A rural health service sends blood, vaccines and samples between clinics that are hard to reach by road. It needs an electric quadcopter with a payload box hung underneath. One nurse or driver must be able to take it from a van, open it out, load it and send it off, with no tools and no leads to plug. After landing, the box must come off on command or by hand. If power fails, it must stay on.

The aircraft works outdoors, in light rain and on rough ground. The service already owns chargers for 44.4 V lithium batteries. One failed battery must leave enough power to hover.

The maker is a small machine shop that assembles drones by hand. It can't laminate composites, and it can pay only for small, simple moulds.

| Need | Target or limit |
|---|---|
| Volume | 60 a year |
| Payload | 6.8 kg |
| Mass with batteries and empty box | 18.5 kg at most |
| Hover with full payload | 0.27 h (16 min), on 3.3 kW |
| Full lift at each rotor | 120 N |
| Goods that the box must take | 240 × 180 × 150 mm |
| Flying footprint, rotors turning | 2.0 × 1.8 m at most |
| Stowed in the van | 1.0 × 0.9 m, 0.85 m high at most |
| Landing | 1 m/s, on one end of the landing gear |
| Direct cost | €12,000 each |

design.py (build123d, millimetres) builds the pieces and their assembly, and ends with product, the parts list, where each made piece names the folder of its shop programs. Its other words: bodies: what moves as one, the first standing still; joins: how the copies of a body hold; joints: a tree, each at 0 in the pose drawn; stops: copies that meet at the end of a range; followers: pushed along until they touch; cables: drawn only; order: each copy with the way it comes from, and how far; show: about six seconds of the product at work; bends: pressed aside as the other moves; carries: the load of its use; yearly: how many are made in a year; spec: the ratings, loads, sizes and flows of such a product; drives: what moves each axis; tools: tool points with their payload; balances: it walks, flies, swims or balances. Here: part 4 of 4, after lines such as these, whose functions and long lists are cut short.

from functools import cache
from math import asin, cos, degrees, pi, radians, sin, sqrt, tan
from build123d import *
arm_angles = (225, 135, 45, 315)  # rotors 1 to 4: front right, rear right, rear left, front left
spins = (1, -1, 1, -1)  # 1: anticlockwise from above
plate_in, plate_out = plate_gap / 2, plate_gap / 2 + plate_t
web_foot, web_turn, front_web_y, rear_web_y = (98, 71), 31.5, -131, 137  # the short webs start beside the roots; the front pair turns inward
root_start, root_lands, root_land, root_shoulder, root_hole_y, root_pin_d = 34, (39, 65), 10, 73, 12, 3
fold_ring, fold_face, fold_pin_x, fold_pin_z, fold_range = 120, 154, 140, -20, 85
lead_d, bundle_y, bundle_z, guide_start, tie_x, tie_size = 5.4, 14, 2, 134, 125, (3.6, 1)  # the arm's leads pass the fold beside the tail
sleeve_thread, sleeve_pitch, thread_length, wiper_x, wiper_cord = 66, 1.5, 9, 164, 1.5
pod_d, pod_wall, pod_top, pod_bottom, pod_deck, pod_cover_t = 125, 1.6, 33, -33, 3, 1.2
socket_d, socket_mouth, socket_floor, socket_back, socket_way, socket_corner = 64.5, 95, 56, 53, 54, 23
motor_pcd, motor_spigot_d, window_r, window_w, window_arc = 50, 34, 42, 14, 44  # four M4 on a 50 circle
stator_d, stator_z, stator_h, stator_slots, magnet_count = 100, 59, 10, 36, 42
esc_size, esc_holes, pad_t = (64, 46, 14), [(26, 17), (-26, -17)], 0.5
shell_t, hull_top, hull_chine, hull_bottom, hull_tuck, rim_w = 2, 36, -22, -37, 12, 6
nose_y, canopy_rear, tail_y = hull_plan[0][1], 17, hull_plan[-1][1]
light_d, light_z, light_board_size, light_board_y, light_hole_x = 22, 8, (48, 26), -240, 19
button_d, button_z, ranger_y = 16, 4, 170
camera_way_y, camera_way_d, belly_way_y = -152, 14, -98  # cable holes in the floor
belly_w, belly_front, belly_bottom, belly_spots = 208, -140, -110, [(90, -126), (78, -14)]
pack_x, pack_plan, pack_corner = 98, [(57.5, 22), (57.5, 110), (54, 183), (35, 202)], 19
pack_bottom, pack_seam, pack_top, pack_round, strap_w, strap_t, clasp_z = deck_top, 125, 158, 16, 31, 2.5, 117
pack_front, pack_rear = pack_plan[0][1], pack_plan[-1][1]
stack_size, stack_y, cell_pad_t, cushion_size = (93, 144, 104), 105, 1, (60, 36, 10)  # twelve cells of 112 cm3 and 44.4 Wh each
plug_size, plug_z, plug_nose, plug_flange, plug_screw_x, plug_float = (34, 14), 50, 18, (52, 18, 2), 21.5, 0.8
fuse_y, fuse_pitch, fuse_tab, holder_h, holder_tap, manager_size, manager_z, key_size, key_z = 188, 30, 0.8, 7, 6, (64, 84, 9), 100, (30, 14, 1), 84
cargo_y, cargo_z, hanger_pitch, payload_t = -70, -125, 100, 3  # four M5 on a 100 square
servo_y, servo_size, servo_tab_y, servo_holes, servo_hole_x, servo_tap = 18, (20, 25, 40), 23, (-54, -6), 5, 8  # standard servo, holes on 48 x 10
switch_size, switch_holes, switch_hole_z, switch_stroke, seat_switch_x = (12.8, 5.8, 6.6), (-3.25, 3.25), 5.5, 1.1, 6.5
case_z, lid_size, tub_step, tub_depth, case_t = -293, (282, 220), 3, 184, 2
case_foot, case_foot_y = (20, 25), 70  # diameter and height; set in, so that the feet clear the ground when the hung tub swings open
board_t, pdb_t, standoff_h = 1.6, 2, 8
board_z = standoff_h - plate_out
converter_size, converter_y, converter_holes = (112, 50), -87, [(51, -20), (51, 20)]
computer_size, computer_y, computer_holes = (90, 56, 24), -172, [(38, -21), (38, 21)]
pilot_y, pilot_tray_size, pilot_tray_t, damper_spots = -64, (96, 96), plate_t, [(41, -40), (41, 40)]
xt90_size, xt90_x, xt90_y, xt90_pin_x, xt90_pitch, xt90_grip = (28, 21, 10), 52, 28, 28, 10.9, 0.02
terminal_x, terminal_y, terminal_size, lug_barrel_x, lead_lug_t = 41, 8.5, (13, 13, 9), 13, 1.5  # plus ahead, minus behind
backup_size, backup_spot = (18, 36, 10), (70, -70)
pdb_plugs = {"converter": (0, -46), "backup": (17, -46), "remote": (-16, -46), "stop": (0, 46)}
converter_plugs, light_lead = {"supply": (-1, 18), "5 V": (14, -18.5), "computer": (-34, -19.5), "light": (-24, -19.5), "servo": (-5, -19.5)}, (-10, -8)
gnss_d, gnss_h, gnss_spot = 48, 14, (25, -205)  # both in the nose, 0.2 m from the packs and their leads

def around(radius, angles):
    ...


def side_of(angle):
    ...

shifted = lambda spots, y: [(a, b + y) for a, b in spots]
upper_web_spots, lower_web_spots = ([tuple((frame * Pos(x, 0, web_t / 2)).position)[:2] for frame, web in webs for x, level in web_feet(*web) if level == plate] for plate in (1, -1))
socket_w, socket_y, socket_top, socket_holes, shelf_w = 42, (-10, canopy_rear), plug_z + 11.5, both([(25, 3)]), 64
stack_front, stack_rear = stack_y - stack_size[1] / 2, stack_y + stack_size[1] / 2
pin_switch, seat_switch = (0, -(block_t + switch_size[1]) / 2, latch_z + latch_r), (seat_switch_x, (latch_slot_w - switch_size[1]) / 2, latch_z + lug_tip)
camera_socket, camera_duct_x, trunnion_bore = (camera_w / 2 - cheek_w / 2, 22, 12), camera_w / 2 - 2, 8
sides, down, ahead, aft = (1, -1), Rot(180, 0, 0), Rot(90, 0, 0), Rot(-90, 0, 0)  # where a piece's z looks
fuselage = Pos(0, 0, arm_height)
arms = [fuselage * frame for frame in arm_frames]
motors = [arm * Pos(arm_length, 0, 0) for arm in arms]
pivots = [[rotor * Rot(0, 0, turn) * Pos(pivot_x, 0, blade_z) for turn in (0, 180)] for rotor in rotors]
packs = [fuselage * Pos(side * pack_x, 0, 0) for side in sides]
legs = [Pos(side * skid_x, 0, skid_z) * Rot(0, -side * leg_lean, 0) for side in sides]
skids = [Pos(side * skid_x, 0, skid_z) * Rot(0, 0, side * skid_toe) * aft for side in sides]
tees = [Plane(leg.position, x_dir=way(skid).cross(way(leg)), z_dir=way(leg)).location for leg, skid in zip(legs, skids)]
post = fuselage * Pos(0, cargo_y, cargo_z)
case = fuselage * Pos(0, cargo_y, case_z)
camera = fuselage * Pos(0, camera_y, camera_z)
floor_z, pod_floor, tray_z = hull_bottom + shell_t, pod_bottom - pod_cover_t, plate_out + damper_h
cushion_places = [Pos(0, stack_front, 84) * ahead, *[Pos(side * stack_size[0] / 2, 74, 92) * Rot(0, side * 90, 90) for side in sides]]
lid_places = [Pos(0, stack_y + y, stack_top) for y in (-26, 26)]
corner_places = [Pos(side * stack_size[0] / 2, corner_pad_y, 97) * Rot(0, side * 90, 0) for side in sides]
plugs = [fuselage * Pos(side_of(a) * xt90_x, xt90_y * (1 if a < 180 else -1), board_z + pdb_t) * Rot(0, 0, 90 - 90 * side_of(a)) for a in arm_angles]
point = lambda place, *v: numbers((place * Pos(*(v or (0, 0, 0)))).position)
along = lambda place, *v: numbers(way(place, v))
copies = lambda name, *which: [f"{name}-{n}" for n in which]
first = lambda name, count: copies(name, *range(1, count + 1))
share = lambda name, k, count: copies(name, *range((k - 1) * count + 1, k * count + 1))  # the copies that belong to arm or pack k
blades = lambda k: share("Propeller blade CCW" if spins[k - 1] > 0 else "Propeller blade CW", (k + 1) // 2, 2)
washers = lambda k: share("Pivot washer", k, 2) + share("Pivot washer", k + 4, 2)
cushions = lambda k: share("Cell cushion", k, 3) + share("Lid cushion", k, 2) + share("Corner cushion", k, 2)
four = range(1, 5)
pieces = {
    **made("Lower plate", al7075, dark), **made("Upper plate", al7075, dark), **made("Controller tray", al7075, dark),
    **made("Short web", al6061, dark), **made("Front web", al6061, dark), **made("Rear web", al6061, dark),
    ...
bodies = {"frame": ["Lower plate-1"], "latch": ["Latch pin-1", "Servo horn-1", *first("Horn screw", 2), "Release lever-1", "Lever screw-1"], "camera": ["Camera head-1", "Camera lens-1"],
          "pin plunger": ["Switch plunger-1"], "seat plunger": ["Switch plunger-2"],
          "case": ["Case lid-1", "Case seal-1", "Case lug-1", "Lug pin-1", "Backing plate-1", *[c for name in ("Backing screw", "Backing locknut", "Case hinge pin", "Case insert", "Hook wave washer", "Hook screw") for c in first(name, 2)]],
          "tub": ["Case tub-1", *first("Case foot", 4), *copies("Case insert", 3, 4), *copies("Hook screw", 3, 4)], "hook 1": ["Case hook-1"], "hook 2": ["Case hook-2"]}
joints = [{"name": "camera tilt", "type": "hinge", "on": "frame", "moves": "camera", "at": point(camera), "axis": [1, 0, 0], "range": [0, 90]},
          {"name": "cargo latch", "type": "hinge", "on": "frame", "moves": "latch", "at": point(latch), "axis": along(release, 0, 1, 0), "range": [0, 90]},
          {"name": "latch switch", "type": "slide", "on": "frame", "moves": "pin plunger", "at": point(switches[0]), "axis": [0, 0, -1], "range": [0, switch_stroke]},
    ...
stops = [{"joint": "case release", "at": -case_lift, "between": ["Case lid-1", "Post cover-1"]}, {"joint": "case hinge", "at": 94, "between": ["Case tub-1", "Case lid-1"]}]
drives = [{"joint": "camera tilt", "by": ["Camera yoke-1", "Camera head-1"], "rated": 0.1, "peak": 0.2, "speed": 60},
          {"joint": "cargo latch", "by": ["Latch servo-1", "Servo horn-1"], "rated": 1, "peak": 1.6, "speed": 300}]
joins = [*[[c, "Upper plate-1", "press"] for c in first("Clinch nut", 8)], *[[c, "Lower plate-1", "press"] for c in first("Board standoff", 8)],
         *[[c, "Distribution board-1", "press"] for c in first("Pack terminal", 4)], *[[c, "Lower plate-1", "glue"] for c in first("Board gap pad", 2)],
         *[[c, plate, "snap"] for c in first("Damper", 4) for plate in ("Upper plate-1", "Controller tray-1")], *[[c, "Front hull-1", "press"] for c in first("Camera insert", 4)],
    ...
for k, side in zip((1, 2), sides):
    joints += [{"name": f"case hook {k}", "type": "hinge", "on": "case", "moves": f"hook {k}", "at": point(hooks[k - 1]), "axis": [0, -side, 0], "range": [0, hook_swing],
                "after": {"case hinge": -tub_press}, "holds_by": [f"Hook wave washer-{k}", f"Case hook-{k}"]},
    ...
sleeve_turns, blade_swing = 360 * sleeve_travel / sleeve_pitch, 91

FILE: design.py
for k, arm, motor, spin in zip(four, arms, motors, spins):
    one = lambda *names: [f"{name}-{k}" for name in names]
    bodies[f"arm {k}"] = [*one("Arm knuckle", "Fold hinge body", "Knuckle liner", "Arm tube", "Tube pin", "Motor pod", "Pod locating screw", "Pod cover", "Thermal pad", "Speed controller", "Motor base", "Stator core", "Stator winding"),
                          *share("Pod cover screw", k, 3), *share("Controller screw", k, 2), *share("Motor screw", k, 4), *share("Bearing outer ring", k, 2)]
    bodies[f"sleeve {k}"] = one("Lock sleeve", "Sleeve O-ring")
    bodies[f"rotor {k}"] = [*one("Motor bell", "Magnet ring", "Motor shaft", "Bearing spacer", "Preload wave washer", "Shaft retainer", "Retainer screw", "Propeller hub", "Hub cap"),
                            *share("Bearing inner ring", k, 2), *share("Hub screw", k, 4), *share("Cap screw", k, 2), *share("Pivot screw", k, 2), *share("Pivot disc spring", k, 2), *washers(k)]
    # Unlocked, the arm's weight asks 6.5 N m of the hinge's 9: it stays where it is put
    joints += [{"name": f"arm fold {k}", "type": "hinge", "on": "frame", "moves": f"arm {k}", "at": point(arm, fold_pin_x, 0, fold_pin_z), "axis": along(arm, 0, 1, 0), "range": [0, fold_range],
                "after": {f"lock sleeve {k}": sleeve_turns}, "holds_by": one("Fold hinge body", "Fold hinge shaft")},
               # The sleeve comes off the root's thread after 9 mm; from there it slides on the tube, and folds with it
               {"name": f"lock sleeve {k}", "type": "screw", "on": "frame", "moves": f"sleeve {k}", "at": point(arm, fold_face, 0, 0), "axis": along(arm, 1, 0, 0), "pitch": sleeve_pitch,
                "range": [0, sleeve_turns], "comes_out": True},
               {"name": f"rotor {k}", "type": "hinge", "on": f"arm {k}", "moves": f"rotor {k}", "at": point(motor, 0, 0, stator_z), "axis": [0, 0, spin]}]
    stops += [{"joint": f"lock sleeve {k}", "at": 0, "between": one("Lock sleeve", "Arm knuckle")}]
    stops += [{"joint": f"arm fold {k}", "at": end, "between": one("Arm knuckle", stop)} for end, stop in ((0, "Arm root"), (fold_range, "Fold buffer"))]
    drives += [{"joint": f"rotor {k}", "by": one("Stator core", "Magnet ring"), "rated": 3.4, "peak": 6, "speed": 23400}]
    for letter, copy, bush, washer, pivot in zip("ab", blades(k), share("Blade bush", k, 2), washers(k)[2:], pivots[k - 1]):
        bodies[f"blade {k}{letter}"] = [copy, bush]
        joins += [[bush, copy, "glue"]]
        # The friction of the disc spring on the washers, 0.3 N m, holds a folded blade against its weight's 0.1; in flight its own pull sets it straight
        joints += [{"name": f"blade pivot {k}{letter}", "type": "hinge", "on": f"rotor {k}", "moves": f"blade {k}{letter}", "at": point(pivot), "axis": [0, 0, 1], "range": [-blade_swing, blade_swing],
                    "holds_by": [washer, copy]}]
        stops += [{"joint": f"blade pivot {k}{letter}", "at": end, "between": [copy, f"Propeller hub-{k}"]} for end in (-blade_swing, blade_swing)]
    # The arm's plug is held by its sprung contacts and pulls out by hand
    joins += [[*one(a, b), how] for a, b, how in [("Fold hinge shaft", "Arm root", "press"), ("Fold hinge body", "Arm knuckle", "press"), ("Stop pin", "Arm root", "press"), ("Fold buffer", "Stop pin", "press"),
                                                  ("Lead guide", "Arm root", "glue"), ("Lead tie", "Lead guide", "tie"), ("Knuckle liner", "Arm knuckle", "glue"),
                                                  ("Arm knuckle", "Arm tube", "glue"), ("Tube pin", "Arm knuckle", "press"), ("Motor pod", "Arm tube", "glue"),
                                                  ("Stator core", "Motor base", "glue"), ("Magnet ring", "Motor bell", "glue"), ("Motor shaft", "Motor bell", "press"), ("Arm plug", "Arm socket", "press")]]
    joins += [[f"Arm socket-{k}", "Distribution board-1", "solder"], *[[c, f"Motor base-{k}", "press"] for c in share("Bearing outer ring", k, 2)],
              *[[c, f"Arm root-{k}", "press"] for c in share("Root pin", k, 2)]]


# Order of assembly
def put(what, source=None, travel=30):
    step = {"put": [what] if isinstance(what, str) else what}
    return {**step, "from": list(source), "travel": travel} if source else step


def group(name, *steps):
    return {"group": name, "steps": list(steps)}


up, below, front, behind = (0, 0, 1), (0, 0, -1), (0, -1, 0), (0, 1, 0)


def arm_steps(k):
    outward, across = along(arms[k - 1], 1, 0, 0), along(arms[k - 1], 0, 1, 0)
    bearing = lambda n: [f"Bearing outer ring-{n}", f"Bearing inner ring-{n}"]
    return [group(f"bell {k}", put(f"Motor bell-{k}"), put(f"Motor shaft-{k}", up, 85), put(f"Magnet ring-{k}", below, 45), put(f"Preload wave washer-{k}", below, 60)),
            group(f"motor {k}", put(f"Motor base-{k}"), put(bearing(2 * k - 1), below, 15), put(f"Bearing spacer-{k}", up, 55), put(bearing(2 * k), up, 15), put([f"Stator core-{k}", f"Stator winding-{k}"], up, 40),
                  put(f"@bell {k}", up, 60), put(f"Shaft retainer-{k}", below, 10), put(f"Retainer screw-{k}", below)),
            group(f"controller {k}", put(f"Pod cover-{k}"), put(f"Thermal pad-{k}", up, 10), put(f"Speed controller-{k}", up), put(share("Controller screw", k, 2), below)),
            group(f"sleeve {k}", put(f"Lock sleeve-{k}"), put(f"Sleeve O-ring-{k}", outward, 10)),
            group(f"guide {k}", put(f"Lead guide-{k}"), {"put": [f"Lead tie-{k}"], "in_place": "tied"}),
            group(f"arm {k}", put(f"Arm root-{k}"), put(f"@guide {k}", outward, 40), put(f"Fold buffer-{k}", outward, 20), put(f"Stop pin-{k}", across, 65), put(f"Arm knuckle-{k}", outward, 60),
                  put([f"Fold hinge body-{k}", f"Fold hinge shaft-{k}"], across, 55), put(f"Knuckle liner-{k}", outward, 60), put(f"Arm tube-{k}", outward, 70), put(f"Tube pin-{k}", below, 10),
                  put(f"@sleeve {k}", outward, 410), put(f"Motor pod-{k}", outward, 50), put(f"Pod locating screw-{k}", below), put(f"@motor {k}", up), put(share("Motor screw", k, 4), below, 75),
                  put(f"@controller {k}", below, 35), put(share("Pod cover screw", k, 3), below)),
            put(f"@arm {k}", outward, 130), put(share("Root pin", k, 2), below, 15), put(f"Arm plug-{k}", along(plugs[k - 1], 1, 0, 0), 12)]


def rotor_steps(k):
    return [*[group(copy, put(copy), put(bush, up, 12)) for copy, bush in zip(blades(k), share("Blade bush", k, 2))],
            put(f"Propeller hub-{k}", up), put(share("Hub screw", k, 4), up), put(washers(k)[:2], up), *[put(f"@{copy}", up) for copy in blades(k)], put(washers(k)[2:], up),
            put(share("Pivot disc spring", k, 2), up), put(f"Hub cap-{k}", up), put(share("Cap screw", k, 2), up), put(share("Pivot screw", k, 2), up)]


def side_steps(k):
    """Two arms, each pinned as soon as it is in, and the leg whose screws hold them."""
    leg, skid = legs[k - 1], skids[k - 1]
    pair = [n for n in four if side_of(arm_angles[n - 1]) == sides[k - 1]]
    return [*[step for n in pair for step in arm_steps(n)], put(f"Leg socket-{k}", below), put([c for n in pair for c in share("Leg screw", n, 4)], below),
            group(f"leg {k}", put(f"Skid tee-{k}"), put(f"Skid tube-{k}", along(skid, 0, 0, -1), 440), put(f"Skid cap-{k}", along(skid, 0, 0, -1), 85), put(f"Skid cap-{k + 2}", along(skid, 0, 0, 1), 85),
                  put(f"Leg tube-{k}", along(leg, 0, 0, 1), 90), put(f"Tee pin-{k}", along(tees[k - 1], 0, 1, 0), 55)),
            put(f"@leg {k}", along(leg, 0, 0, -1), 85)]


def pack_steps(k):
    return [group(f"cells {k}", put(f"Battery cell stack-{k}"), put(f"Battery management board-{k}", behind), *[put(c, along(place, 0, 0, 1)) for c, place in zip(cushions(k), cushion_places + lid_places + corner_places)]),
            group(f"pack {k}", put(f"Pack shell-{k}"), put(f"Pack insert-{k}", front, 10), put(f"Pack insert-{k + 2}", behind, 10), put(f"Pack plug-{k}", front, 15), put(share("Plug screw", k, 2), front),
                  put(f"Pack key-{k}", behind, 10), {"put": [f"Fuse holder-{k}"], "path": [[0, -40, 0], [0, 0, 100]]}, {"put": [f"Pack fuse-{k}"], "path": [[0, 0, 6], [0, -40, 0], [0, 0, 100]]},
                  put(share("Fuse screw", k, 2), up, 100), put(f"Cell pad-{k}", up, 100), put(f"@cells {k}", up, 100), put(f"Pack lid-{k}", up, 60), put(f"Clasp screw-{k}", front), put(f"Clasp screw-{k + 2}", behind)),
            # Plunger and screw stay on the pack from then on
            put(f"@pack {k}", behind, 250), put([f"Plunger body-{k}", f"Pack plunger-{k}"], up), put([f"Screw ferrule-{k}", f"Pack thumb screw-{k}"], up)]


order = [
    put("Lower plate-1"), put(first("Board standoff", 8), below, 12), put([*first("Short web", 4), "Front web-1", "Rear web-1"], up), put(first("Lower frame screw", len(lower_web_spots)), below),
    put("Companion computer-1", up), put(first("Computer screw", 4), below),
    group("nose", put("Front hull-1"), put("Camera grommet-1", below, 10), put("Light lens-1", behind, 15), put("Light board-1", behind, 15), put(first("Light screw", 2), behind),
          put(first("Camera insert", 4), below, 10)),
    group("tail", put("Rear hull-1"), put("Rangefinder-1", up), put(first("Rangefinder screw", 2), below)),
    put("@nose", below, 80), put("@tail", below, 80), put(first("Hull screw", 8), up, 70), put("Stop button-1", behind, 35), put("Button nut-1", front),
    put(first("Payload hanger", 4), below), put(first("Hanger screw", 4), up, 70),
    group("distribution", put("Distribution board-1"), put(first("Pack terminal", 4), up, 15), put(first("Arm socket", 4), up, 15)),
    put(first("Board gap pad", 2), up, 70), put("@distribution", up, 70), put(["Converter board-1", "Backup converter-1"], up, 70), put(first("Board screw", 8), up, 70),
    *side_steps(1), *side_steps(2),
    group("deck", put("Upper plate-1"), put(first("Clinch nut", 8), below, 10), put(first("Damper", 4), up)),
    put("@deck", up), put(first("Root screw", 16) + first("Upper frame screw", len(upper_web_spots)), up), put("Controller tray-1", up),
    put(["Flight controller-1", *first("Satellite receiver", 2)], up),
    group("belly", put("Belly box-1"), put(["Telemetry radio-1", "Control receiver-1"], up, 80)), put("@belly", below, 100), put(first("Belly screw", 4), below, 90),
    group("servo", put(["Latch servo-1", "Servo horn-1"]), put("Latch pin-1", behind), put(first("Horn screw", 2), behind)),
    group("latch", put("Latch block-1"), put(["Latch switch-2", "Switch plunger-2"], below, 40), put(share("Switch screw", 2, 2), behind), put("Case lug-1", below, 35),
          put(first("Servo spacer", 4), front), put("@servo", front, 40), put(first("Servo screw", 4), front, 45), put(["Latch switch-1", "Switch plunger-1"], behind), put(first("Switch screw", 2), behind),
          put("Payload plate-1", up), put(first("Block screw", 2), up), put("Post cover-1", below, 75), put(first("Post screw", 4), up), put("Release lever-1", behind, 40), put("Lever screw-1", behind, 40),
          put(first("Payload isolator", 4), up, 10), put(copies("Payload isolator", 5, 6, 7, 8), below, 10)),
    put("@latch", below), put(first("Isolator washer", 4), below, 10), put(copies("Hanger screw", 5, 6, 7, 8), below),
    {"put": ["Cross member-1"], "path": [[0, -3, 0], [0, 0, -400]]}, put(first("Leg brace", 2), below), put(first("Cross member bolt", 2) + first("Leg pinch bolt", 2) + first("Brace bolt", 4), front, 35), put(first("Gear locknut", 8), behind),
    group("tray", put("Battery tray-1"), put(first("Tray insert", 2), behind, 10), put(copies("Tray insert", 3, 4), up, 10), put(first("Pack socket", 2), up), put(first("Socket screw", 4), up)),
    put(first("Lead lug", 4), up, 70), put(first("Terminal screw", 4), up, 70), put(first("Terminal boot", 4), up, 70), put("@tray", up), put(first("Tray screw", 4) + first("Tail screw", 2), up),
    group("camera", put(["Camera yoke-1", "Camera head-1"]), put("Camera lens-1", front, 15)), put("@camera", below), put(first("Camera screw", 4), below),
    group("canopy", put("Canopy-1"), put("Canopy gasket-1", below, 15), {"put": ["Sill gasket-1"], "path": [[0, -2, 0], [0, 0, -40]]}), put("@canopy", up, 80), put(first("Canopy screw", 4), up, 60), put(copies("Canopy screw", 5, 6), behind),
    *[step for k in four for step in rotor_steps(k)], *[step for k in (1, 2) for step in pack_steps(k)],
    group("lid", put("Case lid-1"), put(first("Case insert", 2), behind, 10), put("Backing plate-1", below, 50), put(first("Backing screw", 2), up), put(first("Backing locknut", 2), below, 55), put("Case seal-1", below, 15)),
    put("@lid", below, 80), put("Lug pin-1", behind),
    group("tub", put("Case tub-1"), put(copies("Case insert", 3, 4), behind, 10), put(first("Case foot", 4), below, 10)), put("@tub", below), put("Case hinge pin-1", (1, 0, 0), 40), put("Case hinge pin-2", (-1, 0, 0), 40),
    put(first("Case hook", 2), behind, 10), put(first("Hook wave washer", 2), behind, 10), put(first("Hook screw", 4), behind, 15),
]

# Supply rails
#   Battery, 44.4 V, 85 A in hover, 220 A peak, 110 A a pack: each pack's cells, 150 A fuse in the plus and management board in the minus, plug and socket, two 16 mm2 leads
#     to the terminals of the distribution board. One pack alone carries the hover, and the peak for 10 s. A pack is dead at its plug until its key is pressed; its board
#     then starts softly, joins a live rail only within 0.5 V, and while the aircraft is armed warns over CAN and does not open.
#   Motor rail, 44.4 V, 55 A peak an arm: the board's eight MOSFETs, four XT90 plugs, two 10 AWG leads to each speed controller, three 12 AWG phases (70 A peak) to each stator.
#     The switch is on unless its gates are pulled down, so that a broken lead stops no motor in flight. The stop button pulls them down, for work on the ground; so does the
#     remote stop, which the flight controller holds while disarmed and which the pilot's kill switch works from a distance. Both leave the avionics live.
#   12 V, 3 A, converter board, behind a fuse and a diode of its own: companion computer, camera with its tilt motor, latch servo, nose light.
#   5 V, 3 A, twice, to the two ORed inputs of the flight controller, which feeds both satellite receivers, both radios and the rangefinder: from the converter board, behind
#     a second fuse and diode, and from the backup converter, which has its own fused outlet on the distribution board. All plugs on both ways latch; either alone flies the aircraft.
# Plugs on the boards, one kind for each duty: JST VH for the battery rail from board to board, Micro-Fit 1 x 2 for the backup's fused outlet, Micro-Fit 2 x 2 for 5 V,
#   JST XH for the three alike 12 V outlets, JST XA for the stop button, JST PH for the remote stop.
# The power leads of packs, arms and stators and the nose light's leads are single cores; the others are sheathed, with two or more.
# Signals of the flight controller: one pair to each speed controller (opto input), CAN to each pack (current, cell volts, temperature), remote stop, latch servo, both latch
# switches, computer. When a lug presses the seat switch the servo shuts the latch; "locked" needs both switches, "released" neither. The lead of the camera's yoke goes to the computer.
def route(body, frame, *points):
    """Points of a cable in a frame, each (x, y, z) or (x, y, z, heading)."""
    return [[body, point(frame, *p[:3]), *([along(frame, *p[3])] if p[3:] else [])] for p in points]


def cable(d, colour, *parts):
    return {"d": d, "finish": f"{colour} rubber", "through": [p for part in parts for p in part]}


def through_fold(k, y, z, start):
    """From the root's tie, through guide and liner, into a coil in the tube. It has 50 mm of slack, of which the fold takes 33; wound shorter than it lies, it draws the lead back."""
    coil = [(200 + 35 * n, *spot) for n, spot in enumerate(around(17, range(start, start + 631, 90)))]
    return route("frame", arms[k - 1], (tie_x - 28, y, z, east), (tie_x, y, z, east), (fold_face - 6, y, z, east)) + route(f"arm {k}", arms[k - 1], (fold_face + 8, y, z, east), *coil)


inside = lambda *points: route("frame", fuselage, *points)
east, west, pdb_top = (1, 0, 0), (-1, 0, 0), board_z + pdb_t
pilot_front, pilot_rear, socket_low, socket_high = pilot_y - 47, pilot_y + 47, tray_z + pilot_tray_t + 5, tray_z + pilot_tray_t + 12
cables = []
for k, arm, motor, plug, angle in zip(four, arms, motors, plugs, arm_angles):
    side, end = side_of(angle), 1 if angle < 180 else -1
    for way_y, start, colour in ((1, 20, "black"), (-1, -20, "red")):
        y = way_y * xt90_pitch / 2
        cables += [cable(lead_d, colour, route("frame", plug, (13, y, xt90_size[2] / 2, east)), route("frame", arm, (root_start + 6, y, -9, east)),
                         through_fold(k, bundle_y, bundle_z + way_y * lead_d / 2, start), route(f"arm {k}", motor, (-socket_floor, y, -17, east), (-esc_size[0] / 2, y, -24, east)))]
    lane, way_y = side * (9 if end < 0 else 4), -6 if end < 0 else 1
    cables += [cable(2, "white", inside((lane, pilot_rear, socket_low, behind), (lane, way_y, 28, below), (side * 24, end * 22, 14), (side * 54, end * 24, 9, (side, 0, 0))),
                     route("frame", arm, (root_start, 6, 8, east)), through_fold(k, bundle_y + 2.6, bundle_z, 60),
                     route(f"arm {k}", motor, (-socket_floor, 10, -14, east), (-esc_size[0] / 2, 10, -23, east)))]
    cables += [cable(4.4, colour, route(f"arm {k}", motor, (22, y, pod_bottom + pad_t + esc_size[2], up), (window_r, y, pod_top - 6, up), (window_r, y, stator_z - 5, up)))
               for y, colour in ((-6, "yellow"), (0, "blue"), (6, "red"))]

# In a pack, flat copper straps are drawn by their thickness: plug to fuse to cells, and plug to management board to cells; the white leads are the cell taps, the data pins' and the key's.
# Plus and minus run side by side, so that their fields cancel.
fuse_end, fuse_z, manager_face, lane_x = fuse_pitch / 2 + 5, pack_bottom + shell_t + holder_h + fuse_tab, stack_rear + manager_size[2], stack_size[0] / 2 + 3
for pack, side in zip(packs, sides):
    in_pack = lambda *points: route("frame", pack, *points)
    beside_cells = lambda hand, z: in_pack((hand * plug_size[0] / 2, pack_front + 5, z, (hand, 0.1, 0.6)), (hand * 38, stack_front - 4, z + 8, (hand, 0, 0)),
                                           (hand * (lane_x - 1.2), stack_front - 1.8, z + 8, (hand, 1, 0)), (hand * lane_x, stack_front + 8, z + 8, behind),
                                           (hand * lane_x, stack_rear - 6, z + 4, behind), (hand * (lane_x - 1.2), stack_rear + 1.8, z + 4, (-hand, 1, 0)),
                                           (hand * 40, stack_rear + 6, z + 4, (-hand, 0.3, 0)))
    cables += [cable(1.5, "red", beside_cells(1, plug_z + 3), in_pack((fuse_end, fuse_y, fuse_z, west))),
               cable(1.5, "red", in_pack((-fuse_end, fuse_y, fuse_z, west), (-fuse_end - 6, fuse_y - 5, fuse_z + 2, front), (-fuse_end - 6, stack_rear, fuse_z + 2, front))),
               cable(1.5, "black", beside_cells(1, plug_z + 6), in_pack((manager_size[0] / 2, stack_rear + 6, plug_z + 12, west))),
               cable(1.5, "white", beside_cells(-1, plug_z + 6), in_pack((-manager_size[0] / 2, stack_rear + 6, plug_z + 12, east))),
               cable(1.5, "white", in_pack((0, manager_face, key_z, behind), (0, pack_rear, key_z, behind)))]
    cables += [cable(1.5, colour, in_pack((x * manager_size[0] / 2, stack_rear + 6, manager_z + 30, (x, 0, 0)), (x * (manager_size[0] / 2 + 6), stack_rear, manager_z + 30, front))) for x, colour in ((1, "white"), (-1, "black"))]
    inboard, socket_side, lug_x = (-side, 0, 0), side * (pack_x - socket_w / 2), side * (terminal_x + lug_barrel_x)
    cables += [cable(7.5, colour, inside((socket_side, y, plug_z + 5, inboard), (lug_x, y, plug_z - 17, below), (lug_x, lug_y, pdb_top + terminal_size[2] + 16, below)))
               for y, lug_y, colour in ((-5, -terminal_y, "red"), (5, terminal_y, "black"))]
    cables += [cable(2.5, "grey", inside((side * (pack_x - 12), -5, socket_top, up), (side * 66, -5, 74, inboard), (side * 22, -3, 60, (-side, 0, -0.6)), (side * 12, pilot_rear, socket_high, front)))]

on_pdb = lambda name: (*pdb_plugs[name], pdb_top, up)
on_converter = lambda name, heading=up: (*shifted([converter_plugs[name]], converter_y)[0], board_z + board_t, heading)
cables += [
    cable(4, "red", inside(on_pdb("converter"), (0, -57, 2, front), on_converter("supply", below))),  # battery rail to the converters
    cable(2.5, "grey", inside(on_pdb("remote"), (-16, -32, 10, behind), (-6, -9, 24, up), (-6, -9, 38, up), (-6, pilot_rear, socket_low + 1.5, front))),  # remote stop
    cable(3, "black", inside(on_pdb("stop"), (0, 70, button_z, behind), (0, tail_y - 26, button_z, behind))),  # stop button
    cable(3, "red", inside(on_converter("5 V"), (14, -117, 20, (0, -0.2, 1)), (12, -122, 46, (0, 0.2, 1)), (12, pilot_front, socket_high, behind))),  # 5 V
    cable(3, "red", inside(on_pdb("backup"), (30, -54, 6, east), (backup_spot[0] - 8, -56, 2, (1, 0, -0.5)), (backup_spot[0], backup_spot[1] + 12, backup_size[2] - plate_in, below))),  # battery rail to the backup
    cable(3, "red", inside((backup_spot[0], backup_spot[1] - 12, backup_size[2] - plate_in, up), (50, -84, 4, (-1, 0, 0.2)), (26, -84, 24, (0.2, 0, 1)), (33, -84, 42, (0.1, 0, 1)),
                           (22, pilot_y - 20, socket_low + 3.5, west))),  # backup 5 V
    cable(3, "red", inside(on_converter("computer"), (-26, -118, -4, (0.4, -1, -0.3)), (-23, front_web_y, -10, front), (-23, computer_y + 28, -10, front))),  # 12 V to the computer
    cable(2.5, "grey", inside((-12, pilot_front, socket_high, front), (-12, -119, 30, below), (-12, -121, 4, below), (-12, computer_y + 28, -12, front))),  # computer
    cable(2.5, "black", inside((0, pilot_front, socket_high, front), (0, -135, 46, (0, -1, -0.3)), (gnss_spot[0], gnss_spot[1] + gnss_d / 2, plate_out + 5, front))),  # satellite receivers
    cable(2.5, "black", inside((0, pilot_y - 19, 67, front), (-6, -120, 64, (-0.2, -1, -0.2)), (-gnss_spot[0], gnss_spot[1] + gnss_d / 2, plate_out + 5, front))),
    cable(3, "black", inside((0, pilot_rear, socket_high, behind), (0, -3, 36, below), (0, 16, 14, behind), (12, 70, 12, behind), (12, rear_web_y, -14, (0, 1, -0.4)), (12, ranger_y - 11, -21, behind))),  # rangefinder
    cable(3, "black", inside((10, computer_y + 28, -8, behind), (10, -127, -8, behind), (10, -115.5, -20, below), (8, -127, -31.5, front), (1, camera_way_y + 10, -31, (-0.2, -1, 0)),
                             (0, camera_way_y, -36, (0, -1, -1))),
          route("frame", camera, (14, 37, 14, (1, -0.5, -0.2)), (*camera_socket, front))),  # camera
    cable(1.2, "black", route("frame", camera, (camera_socket[0] + 1, camera_socket[1] - 7, camera_socket[2], front), (camera_duct_x, 8, 6.4, (0, -1, -0.8))),
          route("camera", camera, (camera_duct_x - 5, 0, 0, west), (camera_duct_x - 14, 0, 0, west))),  # the camera's own lead, which only twists
]
# Nose light: two single leads, soldered to the board's pads
light_plug, light_pitch = on_converter("light"), 4.2
cables += [cable(1.6, colour, inside((light_plug[0], light_plug[1] + side * 1.25, *light_plug[2:]), (-34 + side, -124, 12 + side, front), (-34 + side, -200, 12 + side, front),
                                     (light_lead[0] + side * light_pitch / 2, light_board_y + board_t, light_z + light_lead[1], front))) for side, colour in ((1, "red"), (-1, "black"))]
# Down past the converter board, through the floor: radios, latch servo and both latch switches
drop = lambda x, y, dx: inside((x, pilot_front, socket_low, front), (x, y, 28, below), (x, y, -12, below), (dx, belly_way_y - 3, -38, (0, 0.5, -1)))
in_post = lambda *points: route("frame", post, *points)
cables += [cable(2, "black", drop(side * 16, -119, side * 7), inside((side * 26, -84, -92, (side, 0.4, -1)), (side * edge, cargo_y - 6, belly_bottom + 8, (side, 0, 0)))) for side, edge in ((1, 65), (-1, 67))]
cables += [cable(2, "orange", drop(5, -119, 3), in_post((3, -28, 20, below), (6, -28, 3, (0.4, 0, -1)), (20, -32, -14, below), (servo_size[0] / 2, -34, -24, west))),
           cable(2, "orange", inside(on_converter("servo"), (-2, -112, -3, front), (0, -119, -16, below), (0, belly_way_y + 3, -38, (0, 0.5, -1))),
                 in_post((0, -23, 20, below), (5, -23, 3, (0.5, 0, -1)), (22, -26, -18, below), (servo_size[0] / 2, -28, -30, west))),
           cable(2, "grey", drop(-4, -119, -2), in_post((-3, -28, 20, below), (-6, -26, 3, (-0.5, 0.2, -1)), (-20, -12, -22, (0, 1, -0.3)), (-17, 10, -30, (0.6, 1, 0)), (-switch_size[0] / 2, -pin_switch[1], -30, east))),
           cable(2, "grey", drop(-9, -119, -4.5), in_post((-6, -31, 20, below), (-8, -30, 3, (-0.5, 0.2, -1)), (-26, -14, -24, (-0.2, 1, -0.2)), (-seat_switch_x - switch_size[0] / 2, 0, -26, east)))]

hover, payload_kg = {f"rotor {k}": 1440 for k in four}, 6.8
product = {
    "name": "Cargo quadcopter with payload case", "yearly": 60, "balances": True, "pieces": pieces, "bodies": bodies, "joins": joins, "joints": joints, "stops": stops, "drives": drives,
    "followers": [{"joint": "latch switch", "between": ["Switch plunger-1", "Latch pin-1"], "toward": 1}, {"joint": "seat switch", "between": ["Switch plunger-2", "Case lug-1"], "toward": 1}],
    "bends": [["Case seal-1", "Case tub-1"]],
    "tools": [{"on": "Case tub-1", "at": point(case, 0, 0, tub_step + case_t - tub_depth), "payload_kg": payload_kg}],
    "carries": [{"on": ["Case tub-1"], "newtons": round(9.81 * payload_kg)}],
    "cables": cables, "order": order,
    "show": [{"move": {**hover, "camera tilt": 90}, "seconds": 2, "steady": True},
             {"move": {**{rotor: 2160 for rotor in hover}, "cargo latch": 90}, "seconds": 1, "steady": True},
             {"move": {**{rotor: 3240 for rotor in hover}, "case release": 102 - case_foot[1]}, "seconds": 1.5, "steady": True},
             {"move": {**{rotor: 4320 for rotor in hover}, "camera tilt": 0, "cargo latch": 0}, "seconds": 1.5, "steady": True}],
    "spec": {"grams": 18500, "volts": 44.4, "watts": 3300, "run_hours": 0.27, "use": "outdoor, vehicle",
             "loads": [{"on": "Motor pod-1", "newtons": 120, "way": [0, 0, 1]}]},
}
